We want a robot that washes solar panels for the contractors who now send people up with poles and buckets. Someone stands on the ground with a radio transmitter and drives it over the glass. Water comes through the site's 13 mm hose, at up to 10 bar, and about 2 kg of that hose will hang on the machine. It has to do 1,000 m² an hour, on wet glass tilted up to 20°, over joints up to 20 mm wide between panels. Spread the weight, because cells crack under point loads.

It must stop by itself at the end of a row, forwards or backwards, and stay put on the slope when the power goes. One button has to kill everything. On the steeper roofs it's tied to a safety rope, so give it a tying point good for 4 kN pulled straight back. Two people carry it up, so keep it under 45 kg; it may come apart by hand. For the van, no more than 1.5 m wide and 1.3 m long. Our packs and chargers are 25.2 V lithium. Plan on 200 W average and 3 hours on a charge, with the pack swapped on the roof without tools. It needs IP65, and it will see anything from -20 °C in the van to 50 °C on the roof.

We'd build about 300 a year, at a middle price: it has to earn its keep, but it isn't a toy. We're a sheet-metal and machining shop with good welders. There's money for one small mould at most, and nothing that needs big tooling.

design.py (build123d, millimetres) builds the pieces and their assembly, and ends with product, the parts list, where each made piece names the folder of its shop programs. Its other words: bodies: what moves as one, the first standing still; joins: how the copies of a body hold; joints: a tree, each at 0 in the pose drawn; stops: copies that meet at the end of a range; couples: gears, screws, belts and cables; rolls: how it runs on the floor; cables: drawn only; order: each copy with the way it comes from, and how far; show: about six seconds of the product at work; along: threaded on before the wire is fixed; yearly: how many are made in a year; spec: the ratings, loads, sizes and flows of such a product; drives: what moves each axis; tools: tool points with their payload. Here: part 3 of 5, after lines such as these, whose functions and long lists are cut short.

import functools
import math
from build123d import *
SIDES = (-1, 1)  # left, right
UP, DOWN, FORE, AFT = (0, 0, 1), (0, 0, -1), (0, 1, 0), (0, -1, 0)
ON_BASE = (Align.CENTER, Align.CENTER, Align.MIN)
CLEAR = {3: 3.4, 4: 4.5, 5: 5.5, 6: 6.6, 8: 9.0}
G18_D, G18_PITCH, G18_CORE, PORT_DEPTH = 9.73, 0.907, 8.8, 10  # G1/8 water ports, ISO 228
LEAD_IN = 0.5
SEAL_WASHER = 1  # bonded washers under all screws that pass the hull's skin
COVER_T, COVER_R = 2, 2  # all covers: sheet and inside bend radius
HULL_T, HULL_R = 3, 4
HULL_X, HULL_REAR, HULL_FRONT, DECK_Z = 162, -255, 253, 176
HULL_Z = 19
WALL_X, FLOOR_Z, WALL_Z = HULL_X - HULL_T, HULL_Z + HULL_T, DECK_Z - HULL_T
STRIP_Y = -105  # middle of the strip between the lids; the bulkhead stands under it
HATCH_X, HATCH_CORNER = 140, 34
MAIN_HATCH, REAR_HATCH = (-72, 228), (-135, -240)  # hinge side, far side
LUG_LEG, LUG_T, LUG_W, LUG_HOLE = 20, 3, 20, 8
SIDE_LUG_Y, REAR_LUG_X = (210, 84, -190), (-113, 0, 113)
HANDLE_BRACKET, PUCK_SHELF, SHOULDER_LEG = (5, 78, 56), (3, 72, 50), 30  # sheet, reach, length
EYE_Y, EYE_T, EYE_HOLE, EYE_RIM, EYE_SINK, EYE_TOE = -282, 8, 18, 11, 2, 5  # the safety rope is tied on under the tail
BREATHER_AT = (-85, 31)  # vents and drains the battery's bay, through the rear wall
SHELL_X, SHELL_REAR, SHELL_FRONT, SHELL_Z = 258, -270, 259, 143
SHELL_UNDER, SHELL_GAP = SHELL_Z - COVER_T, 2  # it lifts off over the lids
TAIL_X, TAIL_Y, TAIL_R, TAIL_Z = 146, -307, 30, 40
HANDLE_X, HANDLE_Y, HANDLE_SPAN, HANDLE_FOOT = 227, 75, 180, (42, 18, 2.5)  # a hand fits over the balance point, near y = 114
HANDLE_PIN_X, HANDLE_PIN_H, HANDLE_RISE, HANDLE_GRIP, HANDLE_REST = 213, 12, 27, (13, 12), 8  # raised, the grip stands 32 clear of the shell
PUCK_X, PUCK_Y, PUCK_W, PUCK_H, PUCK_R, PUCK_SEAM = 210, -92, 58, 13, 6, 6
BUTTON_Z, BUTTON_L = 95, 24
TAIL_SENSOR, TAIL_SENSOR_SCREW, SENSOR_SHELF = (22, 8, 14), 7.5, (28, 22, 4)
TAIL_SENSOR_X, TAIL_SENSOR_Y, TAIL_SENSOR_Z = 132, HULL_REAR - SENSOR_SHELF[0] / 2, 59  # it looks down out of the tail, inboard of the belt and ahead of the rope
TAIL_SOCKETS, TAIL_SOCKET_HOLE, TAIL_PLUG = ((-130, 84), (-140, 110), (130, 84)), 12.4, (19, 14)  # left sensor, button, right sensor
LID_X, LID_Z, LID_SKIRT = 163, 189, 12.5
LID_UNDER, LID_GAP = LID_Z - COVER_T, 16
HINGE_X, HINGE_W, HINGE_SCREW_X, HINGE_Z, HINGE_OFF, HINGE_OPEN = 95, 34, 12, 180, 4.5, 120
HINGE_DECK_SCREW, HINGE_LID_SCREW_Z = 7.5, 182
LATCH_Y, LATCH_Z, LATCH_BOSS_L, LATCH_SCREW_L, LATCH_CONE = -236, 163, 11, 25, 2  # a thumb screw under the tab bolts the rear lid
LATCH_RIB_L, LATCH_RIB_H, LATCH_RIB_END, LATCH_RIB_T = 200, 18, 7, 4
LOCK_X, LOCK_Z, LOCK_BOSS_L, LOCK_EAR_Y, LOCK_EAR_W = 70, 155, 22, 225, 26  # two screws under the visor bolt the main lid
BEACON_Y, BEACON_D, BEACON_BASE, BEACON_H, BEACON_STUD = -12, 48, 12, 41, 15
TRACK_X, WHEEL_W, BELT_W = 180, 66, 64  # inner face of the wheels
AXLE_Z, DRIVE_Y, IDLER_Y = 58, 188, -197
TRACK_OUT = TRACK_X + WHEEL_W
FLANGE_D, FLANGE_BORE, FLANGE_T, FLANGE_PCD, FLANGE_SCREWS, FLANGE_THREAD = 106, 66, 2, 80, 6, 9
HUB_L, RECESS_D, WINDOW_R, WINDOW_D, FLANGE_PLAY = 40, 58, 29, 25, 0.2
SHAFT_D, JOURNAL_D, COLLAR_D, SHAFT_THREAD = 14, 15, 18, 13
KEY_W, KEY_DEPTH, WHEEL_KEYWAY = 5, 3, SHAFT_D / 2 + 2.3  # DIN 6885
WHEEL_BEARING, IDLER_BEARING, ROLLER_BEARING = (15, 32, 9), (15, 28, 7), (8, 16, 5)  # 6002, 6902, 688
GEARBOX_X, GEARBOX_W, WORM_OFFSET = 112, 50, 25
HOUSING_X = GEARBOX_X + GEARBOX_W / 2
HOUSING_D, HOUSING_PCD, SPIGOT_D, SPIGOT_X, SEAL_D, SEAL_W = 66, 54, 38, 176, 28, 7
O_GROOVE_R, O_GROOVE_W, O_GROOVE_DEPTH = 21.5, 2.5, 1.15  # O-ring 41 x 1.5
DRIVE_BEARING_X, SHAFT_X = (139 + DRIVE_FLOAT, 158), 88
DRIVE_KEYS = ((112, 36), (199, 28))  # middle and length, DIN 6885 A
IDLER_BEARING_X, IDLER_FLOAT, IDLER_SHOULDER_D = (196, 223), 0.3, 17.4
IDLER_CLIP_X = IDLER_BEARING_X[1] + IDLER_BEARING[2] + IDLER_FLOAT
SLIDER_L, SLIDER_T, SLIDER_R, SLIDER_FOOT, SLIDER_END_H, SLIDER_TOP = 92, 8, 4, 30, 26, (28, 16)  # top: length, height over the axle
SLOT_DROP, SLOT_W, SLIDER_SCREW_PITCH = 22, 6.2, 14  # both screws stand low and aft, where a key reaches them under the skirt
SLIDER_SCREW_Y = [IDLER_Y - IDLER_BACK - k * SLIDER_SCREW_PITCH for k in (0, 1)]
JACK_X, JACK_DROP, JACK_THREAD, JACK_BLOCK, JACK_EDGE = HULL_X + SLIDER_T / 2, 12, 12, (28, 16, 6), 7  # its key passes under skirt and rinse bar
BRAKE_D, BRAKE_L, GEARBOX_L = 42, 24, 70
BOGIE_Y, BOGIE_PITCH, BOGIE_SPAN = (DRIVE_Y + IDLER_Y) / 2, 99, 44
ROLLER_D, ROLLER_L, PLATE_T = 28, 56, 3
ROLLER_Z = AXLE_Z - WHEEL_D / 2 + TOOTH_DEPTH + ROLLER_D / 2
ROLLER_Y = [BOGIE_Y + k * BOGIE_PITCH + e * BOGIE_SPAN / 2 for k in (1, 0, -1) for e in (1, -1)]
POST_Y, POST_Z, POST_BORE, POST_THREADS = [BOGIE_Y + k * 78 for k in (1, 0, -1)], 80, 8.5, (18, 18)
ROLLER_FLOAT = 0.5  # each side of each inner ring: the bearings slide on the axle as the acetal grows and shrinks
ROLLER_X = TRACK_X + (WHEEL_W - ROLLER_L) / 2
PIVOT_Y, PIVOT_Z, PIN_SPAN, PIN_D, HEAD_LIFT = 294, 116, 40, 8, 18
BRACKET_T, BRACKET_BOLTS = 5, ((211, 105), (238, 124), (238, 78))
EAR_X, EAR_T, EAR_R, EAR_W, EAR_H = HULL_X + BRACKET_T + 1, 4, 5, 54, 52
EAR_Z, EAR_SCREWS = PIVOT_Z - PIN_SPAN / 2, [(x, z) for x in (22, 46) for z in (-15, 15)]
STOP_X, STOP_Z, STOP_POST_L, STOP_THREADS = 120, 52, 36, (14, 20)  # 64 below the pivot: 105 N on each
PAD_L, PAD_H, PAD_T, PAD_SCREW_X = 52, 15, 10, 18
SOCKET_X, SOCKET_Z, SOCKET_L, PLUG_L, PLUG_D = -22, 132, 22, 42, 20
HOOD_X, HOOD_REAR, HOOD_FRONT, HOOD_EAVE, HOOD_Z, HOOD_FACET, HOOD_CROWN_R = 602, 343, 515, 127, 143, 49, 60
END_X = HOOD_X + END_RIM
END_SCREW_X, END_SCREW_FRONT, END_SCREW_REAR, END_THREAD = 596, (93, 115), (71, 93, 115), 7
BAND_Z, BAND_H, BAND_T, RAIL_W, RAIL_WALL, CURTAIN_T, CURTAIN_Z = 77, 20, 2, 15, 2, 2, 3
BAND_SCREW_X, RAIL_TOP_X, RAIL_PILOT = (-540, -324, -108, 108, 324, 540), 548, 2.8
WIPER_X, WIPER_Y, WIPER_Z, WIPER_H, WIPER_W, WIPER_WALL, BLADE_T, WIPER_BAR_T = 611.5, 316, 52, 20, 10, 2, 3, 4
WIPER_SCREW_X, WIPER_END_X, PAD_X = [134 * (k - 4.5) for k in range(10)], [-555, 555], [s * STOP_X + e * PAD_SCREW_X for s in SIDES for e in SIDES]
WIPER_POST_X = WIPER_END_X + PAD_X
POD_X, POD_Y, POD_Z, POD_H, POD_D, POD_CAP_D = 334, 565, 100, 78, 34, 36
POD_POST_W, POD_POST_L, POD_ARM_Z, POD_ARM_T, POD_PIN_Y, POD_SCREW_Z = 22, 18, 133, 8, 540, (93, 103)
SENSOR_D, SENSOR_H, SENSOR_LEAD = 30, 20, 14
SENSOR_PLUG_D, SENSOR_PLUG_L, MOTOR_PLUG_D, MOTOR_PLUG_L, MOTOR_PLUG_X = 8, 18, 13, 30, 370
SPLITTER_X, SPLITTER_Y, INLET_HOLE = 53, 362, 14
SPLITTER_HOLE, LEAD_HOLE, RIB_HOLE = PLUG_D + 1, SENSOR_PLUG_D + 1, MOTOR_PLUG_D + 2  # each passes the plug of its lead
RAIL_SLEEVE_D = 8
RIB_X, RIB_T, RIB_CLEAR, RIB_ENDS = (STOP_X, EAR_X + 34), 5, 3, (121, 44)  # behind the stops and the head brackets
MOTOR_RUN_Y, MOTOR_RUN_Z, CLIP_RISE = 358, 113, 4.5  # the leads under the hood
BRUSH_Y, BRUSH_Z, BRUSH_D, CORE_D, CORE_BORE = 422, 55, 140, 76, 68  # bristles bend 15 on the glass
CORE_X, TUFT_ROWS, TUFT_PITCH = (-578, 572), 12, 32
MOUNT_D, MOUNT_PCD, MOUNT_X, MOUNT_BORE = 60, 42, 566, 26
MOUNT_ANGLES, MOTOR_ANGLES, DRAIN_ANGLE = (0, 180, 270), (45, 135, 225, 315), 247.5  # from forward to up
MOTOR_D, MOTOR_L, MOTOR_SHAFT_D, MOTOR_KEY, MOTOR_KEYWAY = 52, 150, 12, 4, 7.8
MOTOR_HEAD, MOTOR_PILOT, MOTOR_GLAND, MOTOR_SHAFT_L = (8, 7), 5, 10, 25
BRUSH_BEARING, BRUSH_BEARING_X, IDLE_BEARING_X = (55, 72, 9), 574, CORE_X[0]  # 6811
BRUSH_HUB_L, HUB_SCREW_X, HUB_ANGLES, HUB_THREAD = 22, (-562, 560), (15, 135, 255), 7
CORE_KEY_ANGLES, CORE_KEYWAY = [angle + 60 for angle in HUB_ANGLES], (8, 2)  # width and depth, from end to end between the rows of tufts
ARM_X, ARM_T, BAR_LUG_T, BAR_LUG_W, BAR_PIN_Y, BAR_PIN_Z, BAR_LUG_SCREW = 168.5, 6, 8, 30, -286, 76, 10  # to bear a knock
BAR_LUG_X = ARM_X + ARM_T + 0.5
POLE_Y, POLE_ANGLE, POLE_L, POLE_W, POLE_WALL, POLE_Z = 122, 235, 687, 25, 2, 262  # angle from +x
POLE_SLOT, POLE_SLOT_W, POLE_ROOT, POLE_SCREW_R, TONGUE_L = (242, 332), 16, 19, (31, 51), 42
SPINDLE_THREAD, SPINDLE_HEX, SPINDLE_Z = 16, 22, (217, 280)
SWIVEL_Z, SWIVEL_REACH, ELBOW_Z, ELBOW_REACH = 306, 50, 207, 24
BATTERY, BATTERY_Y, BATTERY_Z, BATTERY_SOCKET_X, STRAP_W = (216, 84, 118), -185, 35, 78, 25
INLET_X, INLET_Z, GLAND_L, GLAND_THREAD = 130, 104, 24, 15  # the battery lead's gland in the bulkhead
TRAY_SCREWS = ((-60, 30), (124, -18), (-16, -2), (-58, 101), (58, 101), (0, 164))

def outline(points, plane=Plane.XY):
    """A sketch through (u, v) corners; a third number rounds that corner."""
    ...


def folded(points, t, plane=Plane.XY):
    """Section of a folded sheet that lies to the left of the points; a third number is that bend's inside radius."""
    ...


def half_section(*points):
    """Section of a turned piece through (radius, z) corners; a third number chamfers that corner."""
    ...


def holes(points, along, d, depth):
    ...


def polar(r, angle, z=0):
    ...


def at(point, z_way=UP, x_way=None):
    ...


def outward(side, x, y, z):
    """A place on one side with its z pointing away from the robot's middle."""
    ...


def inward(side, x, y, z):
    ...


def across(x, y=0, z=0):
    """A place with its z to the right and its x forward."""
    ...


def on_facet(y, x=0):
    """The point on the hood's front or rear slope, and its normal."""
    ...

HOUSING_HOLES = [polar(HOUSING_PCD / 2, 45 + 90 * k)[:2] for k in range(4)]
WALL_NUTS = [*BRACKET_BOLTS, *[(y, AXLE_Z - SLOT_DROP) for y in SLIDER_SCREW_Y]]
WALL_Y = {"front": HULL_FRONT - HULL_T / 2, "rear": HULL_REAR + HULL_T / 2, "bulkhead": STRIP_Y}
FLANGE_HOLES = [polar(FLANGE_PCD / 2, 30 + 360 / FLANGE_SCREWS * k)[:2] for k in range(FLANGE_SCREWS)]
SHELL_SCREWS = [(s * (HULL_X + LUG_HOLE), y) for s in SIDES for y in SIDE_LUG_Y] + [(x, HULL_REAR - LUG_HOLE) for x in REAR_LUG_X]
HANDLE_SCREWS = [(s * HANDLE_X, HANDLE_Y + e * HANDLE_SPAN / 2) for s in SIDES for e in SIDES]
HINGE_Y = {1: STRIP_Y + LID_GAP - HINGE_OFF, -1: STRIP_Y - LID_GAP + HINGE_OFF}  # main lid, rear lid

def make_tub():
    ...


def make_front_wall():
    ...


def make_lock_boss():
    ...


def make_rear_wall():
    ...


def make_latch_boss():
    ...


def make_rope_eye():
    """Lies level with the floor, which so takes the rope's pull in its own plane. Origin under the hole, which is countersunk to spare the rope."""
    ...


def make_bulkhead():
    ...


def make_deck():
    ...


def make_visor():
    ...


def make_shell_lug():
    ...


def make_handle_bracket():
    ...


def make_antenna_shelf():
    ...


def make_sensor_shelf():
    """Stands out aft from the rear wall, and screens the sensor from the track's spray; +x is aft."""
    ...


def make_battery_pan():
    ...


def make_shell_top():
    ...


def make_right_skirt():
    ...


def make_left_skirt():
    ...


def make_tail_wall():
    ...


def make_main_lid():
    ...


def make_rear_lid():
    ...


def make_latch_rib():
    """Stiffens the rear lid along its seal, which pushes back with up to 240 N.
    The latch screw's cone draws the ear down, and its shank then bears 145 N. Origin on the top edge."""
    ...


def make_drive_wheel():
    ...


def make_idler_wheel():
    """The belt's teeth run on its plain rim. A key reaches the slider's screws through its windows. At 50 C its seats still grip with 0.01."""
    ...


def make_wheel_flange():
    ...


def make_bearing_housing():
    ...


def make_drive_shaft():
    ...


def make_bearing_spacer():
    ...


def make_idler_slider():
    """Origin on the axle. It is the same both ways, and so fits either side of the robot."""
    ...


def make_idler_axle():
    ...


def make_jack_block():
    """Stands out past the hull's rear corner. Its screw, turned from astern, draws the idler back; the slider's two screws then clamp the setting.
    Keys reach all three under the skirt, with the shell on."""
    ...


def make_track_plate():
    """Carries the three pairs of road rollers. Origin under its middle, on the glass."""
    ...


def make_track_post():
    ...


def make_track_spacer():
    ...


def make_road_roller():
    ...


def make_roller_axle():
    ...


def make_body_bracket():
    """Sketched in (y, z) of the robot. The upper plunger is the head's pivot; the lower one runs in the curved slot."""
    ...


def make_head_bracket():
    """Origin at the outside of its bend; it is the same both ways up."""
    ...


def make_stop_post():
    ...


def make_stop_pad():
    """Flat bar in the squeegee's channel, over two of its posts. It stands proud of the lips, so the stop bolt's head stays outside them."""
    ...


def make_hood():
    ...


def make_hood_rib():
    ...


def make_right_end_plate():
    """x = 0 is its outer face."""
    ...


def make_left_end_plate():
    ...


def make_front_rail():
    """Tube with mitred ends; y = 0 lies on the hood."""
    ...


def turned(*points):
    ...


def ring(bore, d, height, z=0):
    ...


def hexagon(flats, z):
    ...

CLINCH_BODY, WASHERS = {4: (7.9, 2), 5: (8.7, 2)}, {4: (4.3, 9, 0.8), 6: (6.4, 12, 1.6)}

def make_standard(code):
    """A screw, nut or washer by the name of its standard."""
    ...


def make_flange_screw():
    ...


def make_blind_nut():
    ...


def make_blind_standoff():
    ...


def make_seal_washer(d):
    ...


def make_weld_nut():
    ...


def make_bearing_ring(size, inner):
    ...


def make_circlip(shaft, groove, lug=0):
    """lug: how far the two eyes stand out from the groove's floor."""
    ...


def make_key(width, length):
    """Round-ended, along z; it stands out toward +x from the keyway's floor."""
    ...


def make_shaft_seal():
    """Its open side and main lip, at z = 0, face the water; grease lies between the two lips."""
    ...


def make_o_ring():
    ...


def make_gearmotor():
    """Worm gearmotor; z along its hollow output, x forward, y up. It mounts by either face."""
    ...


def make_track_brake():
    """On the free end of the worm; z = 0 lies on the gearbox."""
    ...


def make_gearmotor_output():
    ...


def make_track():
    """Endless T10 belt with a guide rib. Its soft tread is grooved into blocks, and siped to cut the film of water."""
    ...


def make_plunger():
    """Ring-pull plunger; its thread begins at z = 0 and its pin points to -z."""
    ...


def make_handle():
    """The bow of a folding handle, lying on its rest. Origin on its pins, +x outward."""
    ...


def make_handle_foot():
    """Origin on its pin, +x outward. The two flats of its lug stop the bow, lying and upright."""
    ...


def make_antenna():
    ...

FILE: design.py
def make_hinge_leaf(on_lid):
    """Origin on the pin; +y toward the lid. The leaves meet when it is fully open."""
    sole = DECK_Z - HINGE_Z
    with BuildPart() as leaf:
        if on_lid:
            extrude(outline([(HINGE_OFF - 2, -1.5), (HINGE_OFF, -1.5), (HINGE_OFF, 8.3), (HINGE_OFF - 2, 8.3)], Plane.YZ), HINGE_W / 2, both=True)
            holes([(-8.1, 0, 0), (4, 0, 0)], (1, 0, 0), 7.4, 4.1)
            Cylinder(3.5, 8, rotation=(0, 90, 0))
            holes([(-4, 0, 0)], (1, 0, 0), 3.05, 8)
            seats = [Plane((e * HINGE_SCREW_X, HINGE_OFF - 2, HINGE_LID_SCREW_Z - HINGE_Z), z_dir=AFT) for e in SIDES]
        else:
            extrude(outline([(-11.3, sole), (0, sole), (0, sole + 2), (-11.3, sole + 2)], Plane.YZ), HINGE_W / 2, both=True)
            Cylinder(3.5, 16, rotation=(0, 90, 0))
            holes([(-4.1, 0, 0)], (1, 0, 0), 7.4, 8.2)
            Cylinder(1.5, 16, rotation=(0, 90, 0))
            seats = [Plane((e * HINGE_SCREW_X, -HINGE_DECK_SCREW, sole + 2)) for e in SIDES]
        with Locations(*seats):
            CounterSinkHole(1.6, 3.36, 2, 90)
    return leaf.part


def make_lid_seal(hatch):
    near, far = hatch[0], hatch[1] + math.copysign(2, hatch[1])
    with BuildPart() as seal:
        with BuildSketch():
            with Locations((0, (near + far) / 2)):
                RectangleRounded(2 * HATCH_X + 16, abs(far - near) + 12, 12)
                RectangleRounded(2 * HATCH_X + 4, abs(far - near), 6, mode=Mode.SUBTRACT)
        extrude(amount=LID_UNDER - DECK_Z)
    return seal.part


def make_latch_screw():
    return turned((0, -LATCH_SCREW_L), (3, -LATCH_SCREW_L, LATCH_CONE), (3, 0), (5.5, 0), (5.5, 4), (8, 4, LEAD_IN), (8, 12, 1), (0, 12))


def make_breather():
    """It goes into the wall from inside; z = 0 on the outer face. A porous disc closes its bore."""
    return turned((0, 1), (4, 1), (4, -HULL_T - 3), (8, -HULL_T - 3), (8, -HULL_T), (6, -HULL_T), (6, 8, LEAD_IN), (4, 8), (4, 4), (0, 4))


def make_beacon_base():
    r = BEACON_D / 2
    with BuildPart() as base:
        revolve(half_section((0, -BEACON_STUD), (10, -BEACON_STUD), (10, 0), (r, 0), (r, BEACON_BASE), (0, BEACON_BASE)), Axis.Z)
        with Locations(Plane(polar(r - 0.5, -80, BEACON_BASE / 2), z_dir=polar(1, -80))):  # the screw that holds its dome
            add(turned((0, 0), (2.5, 0), (2.5, 1.8, 0.6), (0, 1.8)))
    return base.part


def make_beacon_dome():
    r = BEACON_D / 2
    with BuildPart() as dome:
        with BuildSketch(Plane.XZ):
            with BuildLine():
                Polyline((0, BEACON_H), (0, BEACON_BASE), (r, BEACON_BASE), (r, BEACON_H - r))
                CenterArc((0, BEACON_H - r), r, 0, 90)
            make_face()
        revolve(axis=Axis.Z)
    return dome.part


def make_power_button():
    return turned((0, -BUTTON_L), (8.5, -BUTTON_L), (8.5, -15), (10, -15), (10, 0), (12, 0), (12, 2, 1), (8, 2), (8, 1), (7.2, 1), (7.2, 2), (0, 2))


def make_button_plug():
    return turned((0, -BUTTON_L - 6), (10, -BUTTON_L - 6, 1), (10, 8 - BUTTON_L), (8.5, 8 - BUTTON_L), (8.5, -BUTTON_L), (0, -BUTTON_L))


def make_socket():
    return turned((0, -SOCKET_L), (10, -SOCKET_L), (10, 0), (14, 0), (14, 3), (10, 3), (10, 12, LEAD_IN), (8, 12), (8, 3), (0, 3))


def make_plug():
    r = PLUG_D / 2
    return turned((0, 3), (7.9, 3), (7.9, 12), (r, 12), (r, 32), (6, PLUG_L), (0, PLUG_L))


def make_tail_socket():
    """It goes into the wall from inside; z = 0 on the outer face."""
    return turned((0, -15), (6, -15), (6, -HULL_T - 3), (8, -HULL_T - 3), (8, -HULL_T), (6, -HULL_T), (6, 8), (4, 8), (4, 15, LEAD_IN), (0, 15))


def angled_plug(section, height, reach, d):
    """Its lead leaves toward +x."""
    with BuildPart() as plug:
        revolve(half_section(*section), Axis.Z)
        with Locations(Plane((0, 0, height), z_dir=(1, 0, 0))):
            Cylinder(d / 2, reach, align=ON_BASE)
    return plug.part


def make_tail_plug():
    return angled_plug([(4, 8.5), (6, 8.5), (6, 24, 1), (0, 24), (0, 15), (4, 15)], *TAIL_PLUG, 7)


BATTERY_PLUG = (21, 24)  # its outlet: height, reach


def make_battery_plug():
    return angled_plug([(10, 3.5), (13, 3.5, LEAD_IN), (13, 14, 1), (10, 14), (10, 29, 2), (0, 29), (0, 12), (10, 12)], *BATTERY_PLUG, 12)


def make_battery_gland():
    with BuildPart() as gland:
        revolve(half_section((0, -GLAND_THREAD), (10, -GLAND_THREAD, 1), (10, 0), (11, 0), (11, GLAND_L, 4), (0, GLAND_L)), Axis.Z)
        extrude(hexagon(24, 0), 4)
        holes([(0, 0, GLAND_L)], DOWN, 8.6, GLAND_L + GLAND_THREAD)
    return gland.part


def make_sensor_plug():
    r = SENSOR_PLUG_D / 2
    return turned((0, -6), (2.5, -6, 0.3), (2.5, 0), (r, 0), (r, SENSOR_PLUG_L - 6), (2.5, SENSOR_PLUG_L), (0, SENSOR_PLUG_L))


def make_motor_connector(male):
    """One half of the motor's inline plug; z = 0 where they meet."""
    r, nose = MOTOR_PLUG_D / 2, -10 if male else 10
    return turned((0, nose), (4.5, nose), (4.5, 0), (r, 0), (r, MOTOR_PLUG_L - 8), (4, MOTOR_PLUG_L), (0, MOTOR_PLUG_L))


def make_grommet(bore, hole, sheet):
    r, lip = hole / 2, hole / 2 + 2
    return turned((bore / 2, -sheet - 2), (r - 0.5, -sheet - 2), (r + 0.8, -sheet - 0.4), (r + 0.8, -sheet), (r, -sheet), (r, 0), (lip, 0), (lip, 1.5, 0.7), (bore / 2, 1.5))


def make_lead_bush():
    r, length = LEAD_HOLE / 2, COVER_T + POD_POST_L
    return turned((1.6, -1.5), (r + 1.5, -1.5), (r + 1.5, 0), (r, 0), (r, length, LEAD_IN), (1.6, length))


def make_clip(d, rise):
    """The lead or tube runs along x."""
    with BuildPart() as clip:
        add(block((12, 14, rise - d / 2 - 0.1), 2))
        with Locations((0, 0, rise)):
            Cylinder(d / 2 + 1.2, 8, rotation=(0, 90, 0))
            Cylinder(d / 2 + 0.2, 12, rotation=(0, 90, 0), mode=Mode.SUBTRACT)
            Box(8, 1.5, d, align=ON_BASE, mode=Mode.SUBTRACT)
    return clip.part


def make_slot_liner():
    """Edging round the pole's slot; z = 0 on top of the tube."""
    straight = POLE_SLOT[1] - POLE_SLOT[0] - POLE_SLOT_W
    with BuildPart() as liner:
        for z, high, wider in ((0, 0.8, 3), (-POLE_WALL, POLE_WALL, 0), (-POLE_WALL - 0.8, 0.8, 1.4)):
            with BuildSketch(Plane.XY.offset(z)):
                SlotCenterToCenter(straight, POLE_SLOT_W + wider)
                SlotCenterToCenter(straight, POLE_SLOT_W - 1.6, mode=Mode.SUBTRACT)
            extrude(amount=high)
    return liner.part


def make_edge_sensor():
    r = SENSOR_D / 2
    return turned((0, -2), (r + 1.5, -2), (r + 1.5, 0), (r, 0), (r, SENSOR_H, 1), (0, SENSOR_H))


def make_tail_sensor():
    """z = 0 lies on its shelf; its window faces -y."""
    long, thick, high = TAIL_SENSOR
    with BuildPart() as sensor:
        add(block((long, high, thick), 1.5))
        holes([(e * TAIL_SENSOR_SCREW, 0, 0) for e in SIDES], UP, 3, thick - 2)
        with Locations((0, -high / 2, thick / 2)):
            Box(long - 6, 1, thick - 3, mode=Mode.SUBTRACT)
    return sensor.part


SPLITTER, SPLITTER_OUTLET, SPLITTER_SENSOR, SPLITTER_MOTOR = (40, 26, 14), (-10, 0, 6.5), (6, -7), (-6, -11)


def make_splitter():
    """Its trunk leaves low and to the left, to pass under the visor as the head lifts."""
    r = SPLITTER_HOLE / 2
    with BuildPart() as splitter:
        revolve(half_section((0, -COVER_T), (r, -COVER_T), (r, 0), (r + 1.5, 0), (r + 1.5, 2, 1), (6, 2), (6, 12, 3), (0, 12)), Axis.Z)
        with Locations(Plane(SPLITTER_OUTLET, z_dir=(1, 0, 0))):
            Cylinder(4.2, -SPLITTER_OUTLET[0], align=ON_BASE)
        with Locations((0, 0, -COVER_T - SPLITTER[2] / 2)):
            Box(*SPLITTER)
        for s in SIDES:
            holes([(s * SPLITTER[0] / 2, *SPLITTER_SENSOR)], (-s, 0, 0), 5, 6)
    return splitter.part


def make_roller_brush():
    """Staggered rows of nylon tufts in a plastic core; z = 0 at its left end."""
    length, root, tip = CORE_X[1] - CORE_X[0], CORE_D / 2 - 1, BRUSH_D / 2 - 0.1
    with BuildPart() as tuft:
        extrude(outline([(root, -6), (tip, -13), (tip, 13), (root, 6)], Plane.XZ), 3, both=True)
    with BuildPart() as brush:
        Cylinder(CORE_D / 2, length, align=ON_BASE)
        with Locations(*[Location((0, 0, z), (0, 0, 360 / TUFT_ROWS * row)) for row in range(TUFT_ROWS) for z in range(17 + row % 2 * TUFT_PITCH // 2, length - 13, TUFT_PITCH)]):
            add(tuft.part)
        split(bisect_by=Plane.XZ.offset(BRUSH_Z), keep=Keep.BOTTOM)  # the lowest rows bend on the glass; they are drawn cut off there
        holes([(0, 0, 0)], UP, CORE_BORE, length)
        with PolarLocations(0, len(CORE_KEY_ANGLES), CORE_KEY_ANGLES[0]):
            Box(CORE_BORE / 2 + CORE_KEYWAY[1], CORE_KEYWAY[0], length, align=(Align.MIN, Align.CENTER, Align.MIN), mode=Mode.SUBTRACT)
        with Locations(*[Plane(polar(CORE_D / 2, a, x - CORE_X[0]), z_dir=polar(-1, a)) for a in HUB_ANGLES for x in HUB_SCREW_X]):
            Cylinder(CLEAR[4] / 2, 6, align=ON_BASE, mode=Mode.SUBTRACT)
    return brush.part


def make_brush_motor():
    """z = 0 is its rear face, which has a pilot, the gland of its lead and four M4 holes."""
    r = MOTOR_D / 2
    with BuildPart() as case:
        revolve(half_section((0, MOTOR_GLAND), (5.5, MOTOR_GLAND, 1), (5.5, MOTOR_PILOT), (MOUNT_BORE / 2 - 0.03, MOTOR_PILOT, LEAD_IN), (MOUNT_BORE / 2 - 0.03, 0), (r, 0, LEAD_IN), (r, -95), (r - 1, -95), (r - 1, -99), (r, -99),
                             (r, -MOTOR_L, 1), (MOTOR_SHAFT_D / 2 + 0.05, -MOTOR_L), (MOTOR_SHAFT_D / 2 + 0.05, 14 - MOTOR_L), (15, 14 - MOTOR_L), (15, 20 - MOTOR_L), (0, 20 - MOTOR_L)), Axis.Z)
        holes([polar(MOUNT_PCD / 2, a) for a in MOTOR_ANGLES], DOWN, 4, 10)
    return case.part


def make_brush_motor_shaft():
    r = MOTOR_SHAFT_D / 2 - 0.01
    with BuildPart() as shaft:
        revolve(half_section((0, -MOTOR_L - MOTOR_SHAFT_L), (r, -MOTOR_L - MOTOR_SHAFT_L, 1), (r, 14.1 - MOTOR_L), (14.5, 14.1 - MOTOR_L), (14.5, 19.9 - MOTOR_L), (0, 19.9 - MOTOR_L)), Axis.Z)
        with BuildSketch(Plane.YZ):
            with Locations((0, -MOTOR_L - 14)):
                SlotOverall(18, MOTOR_KEY - 0.02, rotation=90)  # its key
        extrude(amount=r + 1.5)
    return shaft.part

def make_pipe_plug():
    with BuildPart() as plug:
        revolve(half_section((0, -20), (4, -20, 0.8), (4, 0), (11, 0), (11, 4, 1.5), (0, 4)), Axis.Z)
        extrude(hexagon(5, 4), -3, mode=Mode.SUBTRACT)
    return plug.part


def make_nozzle():
    with BuildPart() as nozzle:
        extrude(hexagon(8, 0), 4)
        revolve(half_section((0, -5), (2.5, -5), (2.5, 0), (3, 0), (3, 9, 1), (0, 9)), Axis.Z)
        holes([(0, 0, -5)], UP, 2.6, 12)
        holes([(0, 0, 0)], UP, 0.6, 9)
    return nozzle.part


FITTING_H = 14


def make_tube_fitting():
    with BuildPart() as fitting:
        extrude(hexagon(13, 0), 5)
        revolve(half_section((0, -6), (3, -6), (3, 0), (6.2, 0), (6.2, 11), (5, 11), (5, 12.5), (6.5, 12.5), (6.5, FITTING_H), (0, FITTING_H)), Axis.Z)
        holes([(0, 0, -6)], UP, 3.2, 10)
        holes([(0, 0, FITTING_H)], DOWN, 8, 11)
    return fitting.part


PUSH_IN = [(5.8, 4), (7, 5), (7, 16), (5.2, 16), (5.2, 17.5), (7, 17.5), (7, 19), (4, 19)]  # one socket for 8 mm tube


def make_tube_union():
    return turned(*PUSH_IN, *[(r, -z) for r, z in PUSH_IN[::-1]])


def make_tube_strainer():
    """Its mesh is not drawn"""
    body = [(7.5, 3), (7.5, 5), *PUSH_IN[1:]]
    return turned(*body, *[(r, -z) for r, z in body[::-1]])


def make_tube_tee():
    with BuildPart() as tee:
        add(make_tube_union())
        with Locations(Plane.YZ):
            add(turned((0, 0), (5.2, 0), *[(r, z + 4) for r, z in PUSH_IN], (0, 23)))
        with BuildSketch(Plane.XZ):  # eyelet
            with Locations((9, 9)):
                Circle(4.5)
                Circle(1.6, mode=Mode.SUBTRACT)
        extrude(amount=1.5, both=True)
        Cylinder(4, 40, mode=Mode.SUBTRACT)
        holes([(0, 0, 0)], (1, 0, 0), 8, 23)
    return tee.part


def make_feed_elbow():
    """z = 0 is the spindle's lower end."""
    axis = ELBOW_Z - SPINDLE_Z[0]
    with BuildPart() as elbow:
        revolve(half_section((0, 7), (G18_D / 2, 7), (G18_D / 2, 0), (7, 0), (7, axis - 7, 2), (0, axis - 7)), Axis.Z)
        with Locations(Plane((0, 0, axis), z_dir=FORE)):
            Cylinder(6.5, ELBOW_REACH, align=ON_BASE)
        holes([(0, 0, 7)], DOWN, 6, 10 - axis)
        holes([(0, 0, axis)], FORE, 8, ELBOW_REACH)
    return elbow.part


def make_swivel_stem():
    with BuildPart() as stem:
        extrude(hexagon(15, 0), 7)
        revolve(half_section((0, -7), (G18_D / 2, -7), (G18_D / 2, 0), (6.5, 0), (6.5, 17), (7.5, 17), (7.5, 20), (0, 20)), Axis.Z)
        holes([(0, 0, -7)], UP, 6, 27)
    return stem.part


def make_swivel_elbow():
    axis = SWIVEL_Z - SPINDLE_Z[1]
    with BuildPart() as elbow:
        revolve(half_section((0, 11), (9.5, 11, 1), (9.5, axis + 10, 2), (0, axis + 10)), Axis.Z)
        with Locations(Plane((0, 0, axis), z_dir=(1, 0, 0))):
            add(turned((0, 0), (6, 0), (6, 16), (8.5, 16, 1), (8.5, 27, 1), (5, 27), (5, 32), (7.5, 32, 1), (7.5, SWIVEL_REACH), (0, SWIVEL_REACH)))
        holes([(0, 0, 11)], UP, 13.05, 9)
        holes([(0, 0, 16.95)], UP, 15.1, 3.1)
        holes([(0, 0, 11)], UP, 6, axis - 7)
        holes([(0, 0, axis)], (1, 0, 0), 6.5, SWIVEL_REACH)
    return elbow.part


def make_thumb_screw():
    return turned((0, -14), (3, -14, LEAD_IN), (3, 0), (4.5, 0), (4.5, 6), (6.5, 7), (6.5, 16, 1), (0, 16))


def block(size, radius=3):
    with BuildPart() as part:
        with BuildSketch():
            RectangleRounded(*size[:2], radius)
        extrude(amount=size[2])
    return part.part


def make_battery():
    """Handle and socket are on top. It is charged through the same socket, off the robot."""
    top = BATTERY[2]
    with BuildPart() as pack:
        add(block(BATTERY, 5))
        extrude(folded([(-50, top), (-50, top + 25, 6), (50, top + 25, 6), (50, top)], 5, Plane.XZ), 8, both=True)
        with Locations((BATTERY_SOCKET_X, 0, top)):
            add(turned((0, 0), (14, 0), (14, 3), (10, 3), (10, 12, LEAD_IN), (0, 12)))
    return pack.part


def make_battery_strap():
    half, t = BATTERY[1] / 2 + 1 + COVER_T, 1.5
    with BuildPart() as strap:
        with BuildSketch(Plane.YZ):
            with Locations((0, BATTERY[2] / 2)):
                RectangleRounded(2 * (half + t), BATTERY[2] + 2 * t, t + 0.2)
                Rectangle(2 * half, BATTERY[2], mode=Mode.SUBTRACT)
        extrude(amount=STRAP_W / 2, both=True)
    return strap.part


def make_unit(size, screw, terminals, fins=0):
    """An electrical unit with two feet, and its terminals or plugs (x, y, width) on top."""
    with BuildPart() as unit:
        add(block((*size[:2], size[2] - 4)))
        with BuildSketch():
            RectangleRounded(2 * screw + 10, 14, 3)
            with Locations((-screw, 0), (screw, 0)):
                Circle(CLEAR[4] / 2, mode=Mode.SUBTRACT)
        extrude(amount=3)
        for x, y, width in terminals:
            with Locations((x, y, size[2] - 4)):
                Box(width, 8, 4, align=ON_BASE)
        if fins:
            with Locations(*[(0, e * y, size[2] - 4) for y in range(9, 9 + 4 * fins, 4) for e in SIDES]):
                Box(size[0] - 8, 1.5, 4, align=ON_BASE)
    return unit.part


DRIVER_PORTS = {"signal": -34, "motor": -10, "plus": 22, "minus": 34}
CONTACTOR, FUSE, BLOCK, RECEIVER = (32, 34, 42), (46, 24, 22), (88, 30, 20), (26, 44, 14)
CONTACTOR_PORTS = {"in": (-8, 8), "out": (8, 8), "coil": (0, -9)}
FUSE_PORTS = {"in": (15, 0), "drives": (-15, 0), "controller": (0, 0)}
BLOCK_PORTS = {(bar, k): (16 * (k - 2), y) for bar, y in (("plus", -7), ("minus", 7)) for k in range(5)}


# ---------------------------------------------------------------- places
LIDS = {1: Location((0, STRIP_Y + LID_GAP, LID_Z)), -1: Location((0, STRIP_Y - LID_GAP, LID_Z), (0, 0, 180))}
HINGES = [Location((s * HINGE_X, HINGE_Y[way], HINGE_Z), (0, 0, 90 - 90 * way)) for way in (1, -1) for s in SIDES]
LUGS = [Location((s * HULL_X, y, SHELL_UNDER), (0, 0, 90 - 90 * s)) for s in SIDES for y in SIDE_LUG_Y] + [Location((x, HULL_REAR, SHELL_UNDER), (0, 0, -90)) for x in REAR_LUG_X]
WHEELS = [(s, y) for s in SIDES for y in (DRIVE_Y, IDLER_Y)]
ROLLERS = [(s, y) for s in SIDES for y in ROLLER_Y]
POSTS = [(s, y) for s in SIDES for y in POST_Y]
ROLLER_SEATS = (ROLLER_X, ROLLER_X + ROLLER_L - ROLLER_BEARING[2])
WHEEL_BEARINGS = [outward(s, x, DRIVE_Y, AXLE_Z) for s in SIDES for x in DRIVE_BEARING_X] + [across(IDLE_BEARING_X, BRUSH_Y, BRUSH_Z)]
IDLER_BEARINGS = [outward(s, x, IDLER_Y, AXLE_Z) for s in SIDES for x in IDLER_BEARING_X]
POLE = Location((0, POLE_Y, 0), (0, 0, POLE_ANGLE))
BAND_X, BAND_Y = END_X + CURTAIN_T + BAND_T, HOOD_FRONT + RAIL_W + CURTAIN_T + BAND_T
SPLITTER_AT = at(*on_facet(SPLITTER_Y, SPLITTER_X), (1, 0, 0))
HANDLES = {s: Location((s * HANDLE_PIN_X, HANDLE_Y, SHELL_Z + HANDLE_PIN_H), (0, 0, 90 - 90 * s)) for s in SIDES}
TAIL_PLUGS = [at((x, HULL_REAR, z), AFT, (math.copysign(1, -x), 0, 0)) for x, z in TAIL_SOCKETS]
BREATHER = at((BREATHER_AT[0], HULL_REAR, BREATHER_AT[1]), AFT, (1, 0, 0))
SET_SCREW_WAY = (0, *polar(1, HUB_ANGLES[1])[:2])
BATTERY_PLUG_AT = Location((BATTERY_SOCKET_X, BATTERY_Y, BATTERY_Z + BATTERY[2]))
BRAKES = [Vector(s * GEARBOX_X, DRIVE_Y + GEARBOX_L / 2, AXLE_Z + WORM_OFFSET) for s in SIDES]
HEAD_PINS = [(s, z) for s in SIDES for z in (PIVOT_Z, PIVOT_Z - PIN_SPAN)]
LEAD_Z, ROOF_RUN_X = POD_Z + SENSOR_LEAD, {-1: -16, 1: 103}
CLIPS = [*[at((x, HOOD_REAR + COVER_T, MOTOR_RUN_Z), FORE, (1, 0, 0)) for x in (470, 545)],
         *[at((s * x, HOOD_FRONT - COVER_T, LEAD_Z), AFT, (1, 0, 0)) for s in SIDES for x in (160, 280)],
         *[at((ROOF_RUN_X[s], BRUSH_Y, HOOD_Z - COVER_T), DOWN, FORE) for s in SIDES]]
BULKHEAD_AFT = STRIP_Y - HULL_T / 2
TEE_AT, TEE_WAY, TEE_BRANCH = Vector(0, 275, 296), Vector(0.1, 0.83, 0.55).normalized(), Vector(1, -0.1, -0.03)
TEE = at(TEE_AT, TEE_WAY, TEE_BRANCH - TEE_WAY * TEE_BRANCH.dot(TEE_WAY))
UNIONS = [(Vector(19, 378, 318), Vector(0.03, 1, 0.02).normalized()), (Vector(177, 297, 190), Vector(0.1, -0.3, -1).normalized()), (Vector(175, -260, 160), Vector(0.12, -1, 0).normalized())]


# All are A2 stainless, and go in with medium-strength threadlocker, except the lock, latch, thumb, slider and jack screws, which are undone in use, and those in plastic.
# Nozzles, tube fittings, pipe plugs and the hinge screws in the deck go in with thread sealant.
STANDARD = {
    "Lug nut": "CLINCH M4", "Sensor screw": "ISO7380 M3x8", "Bracket screw": "ISO7380 M6x14", "Slider screw": "ISO7380 M6x18", "Slider washer": "ISO7089 M6",
    "Socket nut": "ISO4035 M12x1.5", "Jack screw": "ISO4762 M4x30", "Housing screw": "ISO4762 M5x35", "Wheel screw": "ISO7380 M6x12",
    "Flange screw": "ISO7380 M4x8", "Roller screw": "ISO7380 M5x10", "Post bolt": "ISO7380 M8x40", "Post screw": "ISO7380 M8x16", "Stop post screw": "ISO7380 M8x16",
    "Stop bolt": "ISO4017 M8x25", "Stop nut": "ISO4035 M8", "Hood nut": "CLINCH M4", "Ear nut": "CLINCH M5", "Ear screw": "ISO7380 M5x10", "Pad screw": "ISO4762 M4x45",
    "End screw": "ISO7380 M4x8", "Rail screw": "ISO7380 M4x25", "Band screw": "ISO7380 M4x8", "Black band screw": "ISO7380 M4x8", "Mount screw": "ISO10642 M5x16",
    "Motor screw": "ISO4762 M4x35", "Hub screw": "ISO7380 M4x10", "Squeegee screw": "ISO7380 M4x10", "Squeegee bolt": "ISO4762 M4x35", "Pod bracket screw": "ISO7380 M4x8",
    "Pod screw": "TAPPING 3.5x19", "Bar plug": "ISO4026 M8x10", "Bar lug screw": "ISO7380 M4x8", "Plunger nut": "ISO4035 M12x1.5", "Handle nut": "CLINCH M5",
    "Handle screw": "ISO7380 M5x16", "Hinge screw": "ISO10642 M3x6", "Leaf screw": "ISO10642 M3x8", "Leaf nut": "ISO4032 M3",
    "Lock screw": "ISO4762 M6x35", "Rail frame screw": "ISO7380 M5x16", "Spindle nut": "ISO4032 M16x1.5", "Pole screw": "ISO4762 M5x16", "Tray screw": "ISO7380 M4x8",
    "Tray nut": "CLINCH M4", "Unit screw": "ISO7380 M4x8", "Board stand-off": "STANDOFF M3x10", "Board screw": "ISO7380 M3x6",
    "Hub washer": "ISO7089 M4", "Set screw": "ISO4026 M5x8", "Pole stop": "ISO4762 M6x10", "Hose bush screw": "TAPPING 2.9x9.5", "Rail top screw": "TAPPING 3.5x9.5",
    "Pod foot screw": "TAPPING 3.5x9.5"}
BLACK_SCREWS = ("Pole stop", "Pod foot screw", "Flange screw", "End screw", "Black band screw", "Pod screw", "Hinge screw", "Leaf screw")


def copies(piece, places):
    return [place * piece for place in places]


def standard(name, places):
    return copies(make_standard(STANDARD[name]), places)


if __name__ == "__main__":
    assembly = Compound(children=[
        make_tub(),  # Tub-1
        Location((0, WALL_Y["front"], 0)) * make_front_wall(),  # Front wall-1
        Location((0, WALL_Y["rear"], 0)) * make_rear_wall(),  # Rear wall-1
        Location((0, WALL_Y["bulkhead"], 0)) * make_bulkhead(),  # Bulkhead-1
        Location((0, 0, WALL_Z)) * make_deck(),  # Deck-1
        make_visor(),  # Visor-1
        *copies(make_shell_lug(), LUGS),  # Shell lug
        *standard("Lug nut", [at((x, y, SHELL_UNDER - LUG_T), DOWN) for x, y in SHELL_SCREWS]),  # Lug nut
        *copies(make_handle_bracket(), [Location((math.copysign(HULL_X, x), y, SHELL_UNDER), (0, 0, 180 * (x < 0))) for x, y in HANDLE_SCREWS]),  # Handle bracket
        *copies(make_antenna_shelf(), [Location((s * HULL_X, PUCK_Y, SHELL_UNDER), (0, 0, 90 - 90 * s)) for s in SIDES]),  # Antenna shelf
        *copies(make_lock_boss(), [at((s * LOCK_X, HULL_FRONT - HULL_T, LOCK_Z), AFT) for s in SIDES]),  # Lock boss
        at((0, HULL_REAR + HULL_T, LATCH_Z), FORE) * make_latch_boss(),  # Latch boss-1
        Location((0, EYE_Y, HULL_Z)) * make_rope_eye(),  # Rope eye-1
        *copies(make_sensor_shelf(), [at((s * TAIL_SENSOR_X, TAIL_SENSOR_Y, TAIL_SENSOR_Z), (s, 0, 0), AFT) for s in SIDES]),  # Sensor shelf
        Location((0, BATTERY_Y, FLOOR_Z)) * make_battery_pan(),  # Battery pan-1
        *copies(make_blind_nut(), [inward(s, WALL_X, y, z) for s in SIDES for y, z in WALL_NUTS]),  # Wall nut
        *copies(make_blind_standoff(), [at((x, y, HULL_Z)) for x, y in TRAY_SCREWS]),  # Tray stand-off

        Location((0, 0, SHELL_UNDER)) * make_shell_top(),  # Shell top-1
        make_left_skirt(),  # Left skirt-1
        make_right_skirt(),  # Right skirt-1
        make_tail_wall(),  # Tail wall-1
        *copies(make_flange_screw(), [at((x, y, SHELL_Z)) for x, y in SHELL_SCREWS]),  # Shell screw
        *copies(make_handle(), HANDLES.values()),  # Handle
        *copies(make_handle_foot(), [HANDLES[s] * Location((0, s * e * HANDLE_SPAN / 2, 0)) for s in SIDES for e in SIDES]),  # Handle foot
        *standard("Handle nut", [at((x, y, SHELL_UNDER - HANDLE_BRACKET[0]), DOWN) for x, y in HANDLE_SCREWS]),  # Handle nut
        *standard("Handle screw", [at((x, y, SHELL_Z + HANDLE_FOOT[2])) for x, y in HANDLE_SCREWS]),  # Handle screw
        *copies(make_antenna(), [at((s * PUCK_X, PUCK_Y, SHELL_UNDER)) for s in SIDES]),  # Antenna
        at((0, TAIL_Y, BUTTON_Z), AFT) * make_power_button(),  # Power button-1
        at((0, TAIL_Y, BUTTON_Z), AFT) * make_button_plug(),  # Button plug-1
        *copies(make_tail_sensor(), [at((s * TAIL_SENSOR_X, TAIL_SENSOR_Y, TAIL_SENSOR_Z), (-s, 0, 0), (0, -s, 0)) for s in SIDES]),  # Tail sensor
        *standard("Sensor screw", [outward(s, TAIL_SENSOR_X + SENSOR_SHELF[2], TAIL_SENSOR_Y + e * TAIL_SENSOR_SCREW, TAIL_SENSOR_Z) for s in SIDES for e in SIDES]),  # Sensor screw
        *copies(make_tail_socket(), TAIL_PLUGS),  # Tail socket
        BREATHER * make_breather(),  # Breather-1
        *standard("Socket nut", [*TAIL_PLUGS, BREATHER]),  # Socket nut
        *copies(make_tail_plug(), TAIL_PLUGS),  # Tail plug

        LIDS[1] * make_main_lid(),  # Main lid-1
        LIDS[-1] * make_rear_lid(),  # Rear lid-1
        *copies(make_hinge_leaf(False), HINGES[:2]),  # Hinge base
        *copies(make_hinge_leaf(True), HINGES[:2]),  # Hinge leaf
        *copies(make_hinge_leaf(False), HINGES[2:]),  # Rear hinge base
        *copies(make_hinge_leaf(True), HINGES[2:]),  # Rear hinge leaf
        *standard("Leaf screw", [hinge * at((e * HINGE_SCREW_X, HINGE_OFF - 2, HINGE_LID_SCREW_Z - HINGE_Z), AFT) for hinge in HINGES for e in SIDES]),  # Leaf screw
        *standard("Leaf nut", [hinge * at((e * HINGE_SCREW_X, HINGE_OFF + COVER_T, HINGE_LID_SCREW_Z - HINGE_Z), FORE, (1, 0, 0)) for hinge in HINGES for e in SIDES]),  # Leaf nut
        *standard("Hinge screw", [hinge * at((e * HINGE_SCREW_X, -HINGE_DECK_SCREW, DECK_Z + 2 - HINGE_Z)) for hinge in HINGES for e in SIDES]),  # Hinge screw
        Location((0, 0, DECK_Z)) * make_lid_seal(MAIN_HATCH),  # Main seal-1
        Location((0, 0, DECK_Z)) * make_lid_seal(REAR_HATCH),  # Rear seal-1
        *copies(make_seal_washer(6), [at((s * LOCK_X, HULL_FRONT, LOCK_Z), FORE) for s in SIDES]),  # Lock seal
        *standard("Lock screw", [at((s * LOCK_X, HULL_FRONT + SEAL_WASHER, LOCK_Z), FORE) for s in SIDES]),  # Lock screw
        at((0, LATCH_Y + LATCH_RIB_T, LID_UNDER), AFT, (1, 0, 0)) * make_latch_rib(),  # Latch rib-1
        at((0, HULL_REAR, LATCH_Z), AFT) * make_seal_washer(6),  # Lock seal-3
        at((0, HULL_REAR - SEAL_WASHER, LATCH_Z), AFT) * make_latch_screw(),  # Latch screw-1
        Location((0, BEACON_Y, LID_Z)) * make_beacon_base(),  # Beacon base-1
        Location((0, BEACON_Y, LID_Z)) * make_beacon_dome(),  # Beacon dome-1

        *copies(make_gearmotor(), [across(s * GEARBOX_X, DRIVE_Y, AXLE_Z) for s in SIDES]),  # Track gearmotor
        *copies(make_gearmotor_output(), [outward(s, GEARBOX_X, DRIVE_Y, AXLE_Z) for s in SIDES]),  # Gearmotor output
        *copies(make_track_brake(), [at(point, FORE) for point in BRAKES]),  # Track brake
        *copies(make_bearing_housing(), [outward(s, HOUSING_X, DRIVE_Y, AXLE_Z) for s in SIDES]),  # Bearing housing
        *copies(make_o_ring(), [outward(s, WALL_X - O_GROOVE_DEPTH / 2, DRIVE_Y, AXLE_Z) for s in SIDES]),  # Housing O-ring
        *copies(make_seal_washer(5), [outward(s, HULL_X, DRIVE_Y + u, AXLE_Z + v) for s in SIDES for u, v in HOUSING_HOLES]),  # Small seal
        *standard("Housing screw", [outward(s, HULL_X + SEAL_WASHER, DRIVE_Y + u, AXLE_Z + v) for s in SIDES for u, v in HOUSING_HOLES]),  # Housing screw
        *copies(make_bearing_ring(WHEEL_BEARING, True), WHEEL_BEARINGS),  # Wheel bearing inner
        *copies(make_bearing_ring(WHEEL_BEARING, False), WHEEL_BEARINGS),  # Wheel bearing outer
        *copies(make_bearing_spacer(), [outward(s, DRIVE_BEARING_X[0] + WHEEL_BEARING[2], DRIVE_Y, AXLE_Z) for s in SIDES]),  # Bearing spacer
        *copies(make_shaft_seal(), [inward(s, SPIGOT_X, DRIVE_Y, AXLE_Z) for s in SIDES]),  # Shaft seal
        *copies(make_drive_shaft(), [outward(s, SHAFT_X, DRIVE_Y, AXLE_Z) for s in SIDES]),  # Drive shaft
        *copies(make_circlip(JOURNAL_D, JOURNAL_D - 0.7), [outward(s, x, y, AXLE_Z) for s in SIDES for x, y in ((DRIVE_BEARING_X[0] - 1, DRIVE_Y), (IDLER_CLIP_X, IDLER_Y))]),  # Wheel circlip
        *copies(make_key(KEY_W, DRIVE_KEYS[0][1]), [outward(s, DRIVE_KEYS[0][0], DRIVE_Y + s * (SHAFT_D / 2 - KEY_DEPTH), AXLE_Z) for s in SIDES]),  # Gearbox key
        *copies(make_key(KEY_W, DRIVE_KEYS[1][1]), [outward(s, DRIVE_KEYS[1][0], DRIVE_Y + s * (SHAFT_D / 2 - KEY_DEPTH), AXLE_Z) for s in SIDES]),  # Wheel key
        *copies(make_drive_wheel(), [outward(s, TRACK_X, DRIVE_Y, AXLE_Z) for s in SIDES]),  # Drive wheel
        *copies(ring(6.4, 24, 2), [outward(s, TRACK_X + HUB_L, DRIVE_Y, AXLE_Z) for s in SIDES]),  # Wheel washer
        *standard("Wheel screw", [outward(s, TRACK_X + HUB_L + 2, DRIVE_Y, AXLE_Z) for s in SIDES]),  # Wheel screw
        *copies(make_idler_wheel(), [outward(s, TRACK_X, IDLER_Y, AXLE_Z) for s in SIDES]),  # Idler wheel
        *copies(make_bearing_ring(IDLER_BEARING, True), IDLER_BEARINGS),  # Idler bearing inner
        *copies(make_bearing_ring(IDLER_BEARING, False), IDLER_BEARINGS),  # Idler bearing outer
        *copies(make_wheel_flange(), [outward(s, x, y, AXLE_Z) for s, y in WHEELS for x in (TRACK_X - FLANGE_T, TRACK_OUT)]),  # Wheel flange
        *standard("Flange screw", [place(s, x, y + u, AXLE_Z + v) for s, y in WHEELS for place, x in ((inward, TRACK_X - FLANGE_T), (outward, TRACK_OUT + FLANGE_T)) for u, v in FLANGE_HOLES]),  # Flange screw
        *copies(make_idler_slider(), [outward(s, HULL_X, IDLER_Y, AXLE_Z) for s in SIDES]),  # Idler slider
        *copies(make_idler_axle(), [outward(s, HULL_X, IDLER_Y, AXLE_Z) for s in SIDES]),  # Idler axle
        *standard("Slider washer", [outward(s, HULL_X + SLIDER_T, y, AXLE_Z - SLOT_DROP) for s in SIDES for y in SLIDER_SCREW_Y]),  # Slider washer
        *standard("Slider screw", [outward(s, HULL_X + SLIDER_T + WASHERS[6][2], y, AXLE_Z - SLOT_DROP) for s in SIDES for y in SLIDER_SCREW_Y]),  # Slider screw
        *copies(make_jack_block(), [at((s * JACK_X, HULL_REAR, AXLE_Z - JACK_DROP), AFT, (s, 0, 0)) for s in SIDES]),  # Jack block
        *standard("Jack screw", [at((s * JACK_X, HULL_REAR - JACK_BLOCK[2], AXLE_Z - JACK_DROP), AFT) for s in SIDES]),  # Jack screw
        *copies(make_track_plate(), [across(s * x - PLATE_T / 2, BOGIE_Y) for s in SIDES for x in (TRACK_X + PLATE_T / 2, TRACK_OUT - PLATE_T / 2)]),  # Track plate
        *copies(make_track_spacer(), [outward(s, HULL_X, y, POST_Z) for s, y in POSTS]),  # Track spacer
        *copies(make_track_post(), [outward(s, TRACK_X + PLATE_T, y, POST_Z) for s, y in POSTS]),  # Track post
        *standard("Post screw", [outward(s, TRACK_OUT, y, POST_Z) for s, y in POSTS]),  # Post screw
        *copies(make_seal_washer(8), [inward(s, WALL_X, y, POST_Z) for s, y in POSTS]),  # Large seal
        *standard("Post bolt", [inward(s, WALL_X - SEAL_WASHER, y, POST_Z) for s, y in POSTS]),  # Post bolt
        *copies(make_road_roller(), [outward(s, ROLLER_X, y, ROLLER_Z) for s, y in ROLLERS]),  # Road roller
        *copies(make_roller_axle(), [outward(s, TRACK_X + PLATE_T, y, ROLLER_Z) for s, y in ROLLERS]),  # Roller axle
        *copies(make_bearing_ring(ROLLER_BEARING, True), [outward(s, x, y, ROLLER_Z) for s, y in ROLLERS for x in ROLLER_SEATS]),  # Roller bearing inner
        *copies(make_bearing_ring(ROLLER_BEARING, False), [outward(s, x, y, ROLLER_Z) for s, y in ROLLERS for x in ROLLER_SEATS]),  # Roller bearing outer
        *copies(ring(8.1, 11, ROLLER_X - TRACK_X - PLATE_T - ROLLER_FLOAT), [outward(s, x, y, ROLLER_Z) for s, y in ROLLERS for x in (TRACK_X + PLATE_T, ROLLER_X + ROLLER_L + ROLLER_FLOAT)]),  # Roller ring
        *standard("Roller screw", [place(s, x, y, ROLLER_Z) for s, y in ROLLERS for place, x in ((inward, TRACK_X), (outward, TRACK_OUT))]),  # Roller screw
        *copies(make_track(), [across(s * (TRACK_X + WHEEL_W / 2), (DRIVE_Y + IDLER_Y) / 2, AXLE_Z) for s in SIDES]),  # Track

        *copies(make_body_bracket(), [across(s * (HULL_X + BRACKET_T / 2) - BRACKET_T / 2) for s in SIDES]),  # Body bracket
        *standard("Bracket screw", [outward(s, HULL_X + BRACKET_T, y, z) for s in SIDES for y, z in BRACKET_BOLTS]),  # Bracket screw
        *copies(make_stop_post(), [at((s * STOP_X, HULL_FRONT, STOP_Z), FORE) for s in SIDES]),  # Stop post
        *copies(make_seal_washer(8), [at((s * STOP_X, HULL_FRONT - HULL_T, STOP_Z), AFT) for s in SIDES]),  # Large seal
        *standard("Stop post screw", [at((s * STOP_X, HULL_FRONT - HULL_T - SEAL_WASHER, STOP_Z), AFT) for s in SIDES]),  # Stop post screw
        *standard("Stop nut", [at((s * STOP_X, HULL_FRONT + STOP_POST_L, STOP_Z), FORE, (1, 0, 0)) for s in SIDES]),  # Stop nut
        *standard("Stop bolt", [at((s * STOP_X, WIPER_Y - WIPER_WALL - PAD_T - 5.3, STOP_Z), FORE, (1, 0, 0)) for s in SIDES]),  # Stop bolt
        *copies(make_head_bracket(), [Location((s * EAR_X, HOOD_REAR, EAR_Z), (0, 90 - 90 * s, 0)) for s in SIDES]),  # Head bracket
        *standard("Ear nut", [at((s * (EAR_X + x), HOOD_REAR + COVER_T, EAR_Z + z), FORE) for s in SIDES for x, z in EAR_SCREWS]),  # Ear nut
        *standard("Ear screw", [at((s * (EAR_X + x), HOOD_REAR - EAR_T, EAR_Z + z), AFT) for s in SIDES for x, z in EAR_SCREWS]),  # Ear screw
        *copies(make_weld_nut(), [outward(s, EAR_X + EAR_T, PIVOT_Y, z) for s, z in HEAD_PINS]),  # Weld nut
        *copies(make_plunger(), [at((s * EAR_X, PIVOT_Y, z), (s, 0, 0), FORE) for s, z in HEAD_PINS]),  # Plunger
        *standard("Plunger nut", [outward(s, BAR_LUG_X + BAR_LUG_T, BAR_PIN_Y, BAR_PIN_Z) for s in SIDES]),  # Plunger nut
        *copies(make_plunger(), [at((s * BAR_LUG_X, BAR_PIN_Y, BAR_PIN_Z), (s, 0, 0), FORE) for s in SIDES]),  # Plunger
        *copies(make_stop_pad(), [at((s * STOP_X, WIPER_Y - WIPER_WALL, STOP_Z), AFT, (1, 0, 0)) for s in SIDES]),  # Stop pad
        *standard("Pad screw", [at((x, WIPER_Y - WIPER_WALL - PAD_T, STOP_Z), AFT) for x in PAD_X]),  # Pad screw
        *standard("Hood nut", [at((x, HOOD_REAR + COVER_T, WIPER_Z), FORE) for x in WIPER_POST_X]),  # Hood nut

        make_hood(),  # Hood-1

        *copies(make_hood_rib(), [Location((s * x, 0, 0)) for s in SIDES for x in RIB_X]),  # Hood rib
        *copies(make_grommet(6.2, RIB_HOLE, RIB_T), [across(x + RIB_T / 2, MOTOR_RUN_Y, MOTOR_RUN_Z) for x in RIB_X]),  # Rib grommet
        *copies(make_clip(6, CLIP_RISE), CLIPS),  # Cable clip
        at((MOTOR_PLUG_X - MOTOR_PLUG_L / 2, HOOD_REAR + COVER_T, MOTOR_RUN_Z), FORE, (1, 0, 0)) * make_clip(MOTOR_PLUG_D - 0.4, MOTOR_RUN_Y - HOOD_REAR - COVER_T),  # Plug clip-1
        inward(1, MOTOR_PLUG_X, MOTOR_RUN_Y, MOTOR_RUN_Z) * make_motor_connector(False),  # Motor socket-1
        outward(1, MOTOR_PLUG_X, MOTOR_RUN_Y, MOTOR_RUN_Z) * make_motor_connector(True),  # Motor plug-1
        Location((-END_X, 0, 0)) * make_left_end_plate(),  # Left end plate-1
        Location((END_X, 0, 0)) * make_right_end_plate(),  # Right end plate-1
        *standard("End screw", [at((s * END_SCREW_X, y, z), way) for y, way, heights in ((HOOD_REAR, AFT, END_SCREW_REAR), (HOOD_FRONT, FORE, END_SCREW_FRONT)) for s in SIDES for z in heights]),  # End screw
        Location((0, HOOD_FRONT, BAND_Z)) * make_front_rail(),  # Front rail-1
        *copies(ring(4.3, RAIL_SLEEVE_D, RAIL_W - RAIL_WALL), [at((x, HOOD_FRONT + RAIL_WALL, BAND_Z), FORE) for x in BAND_SCREW_X]),  # Rail sleeve
        *standard("Hood nut", [at((x, HOOD_FRONT - COVER_T, BAND_Z), AFT) for x in BAND_SCREW_X]),  # Hood nut
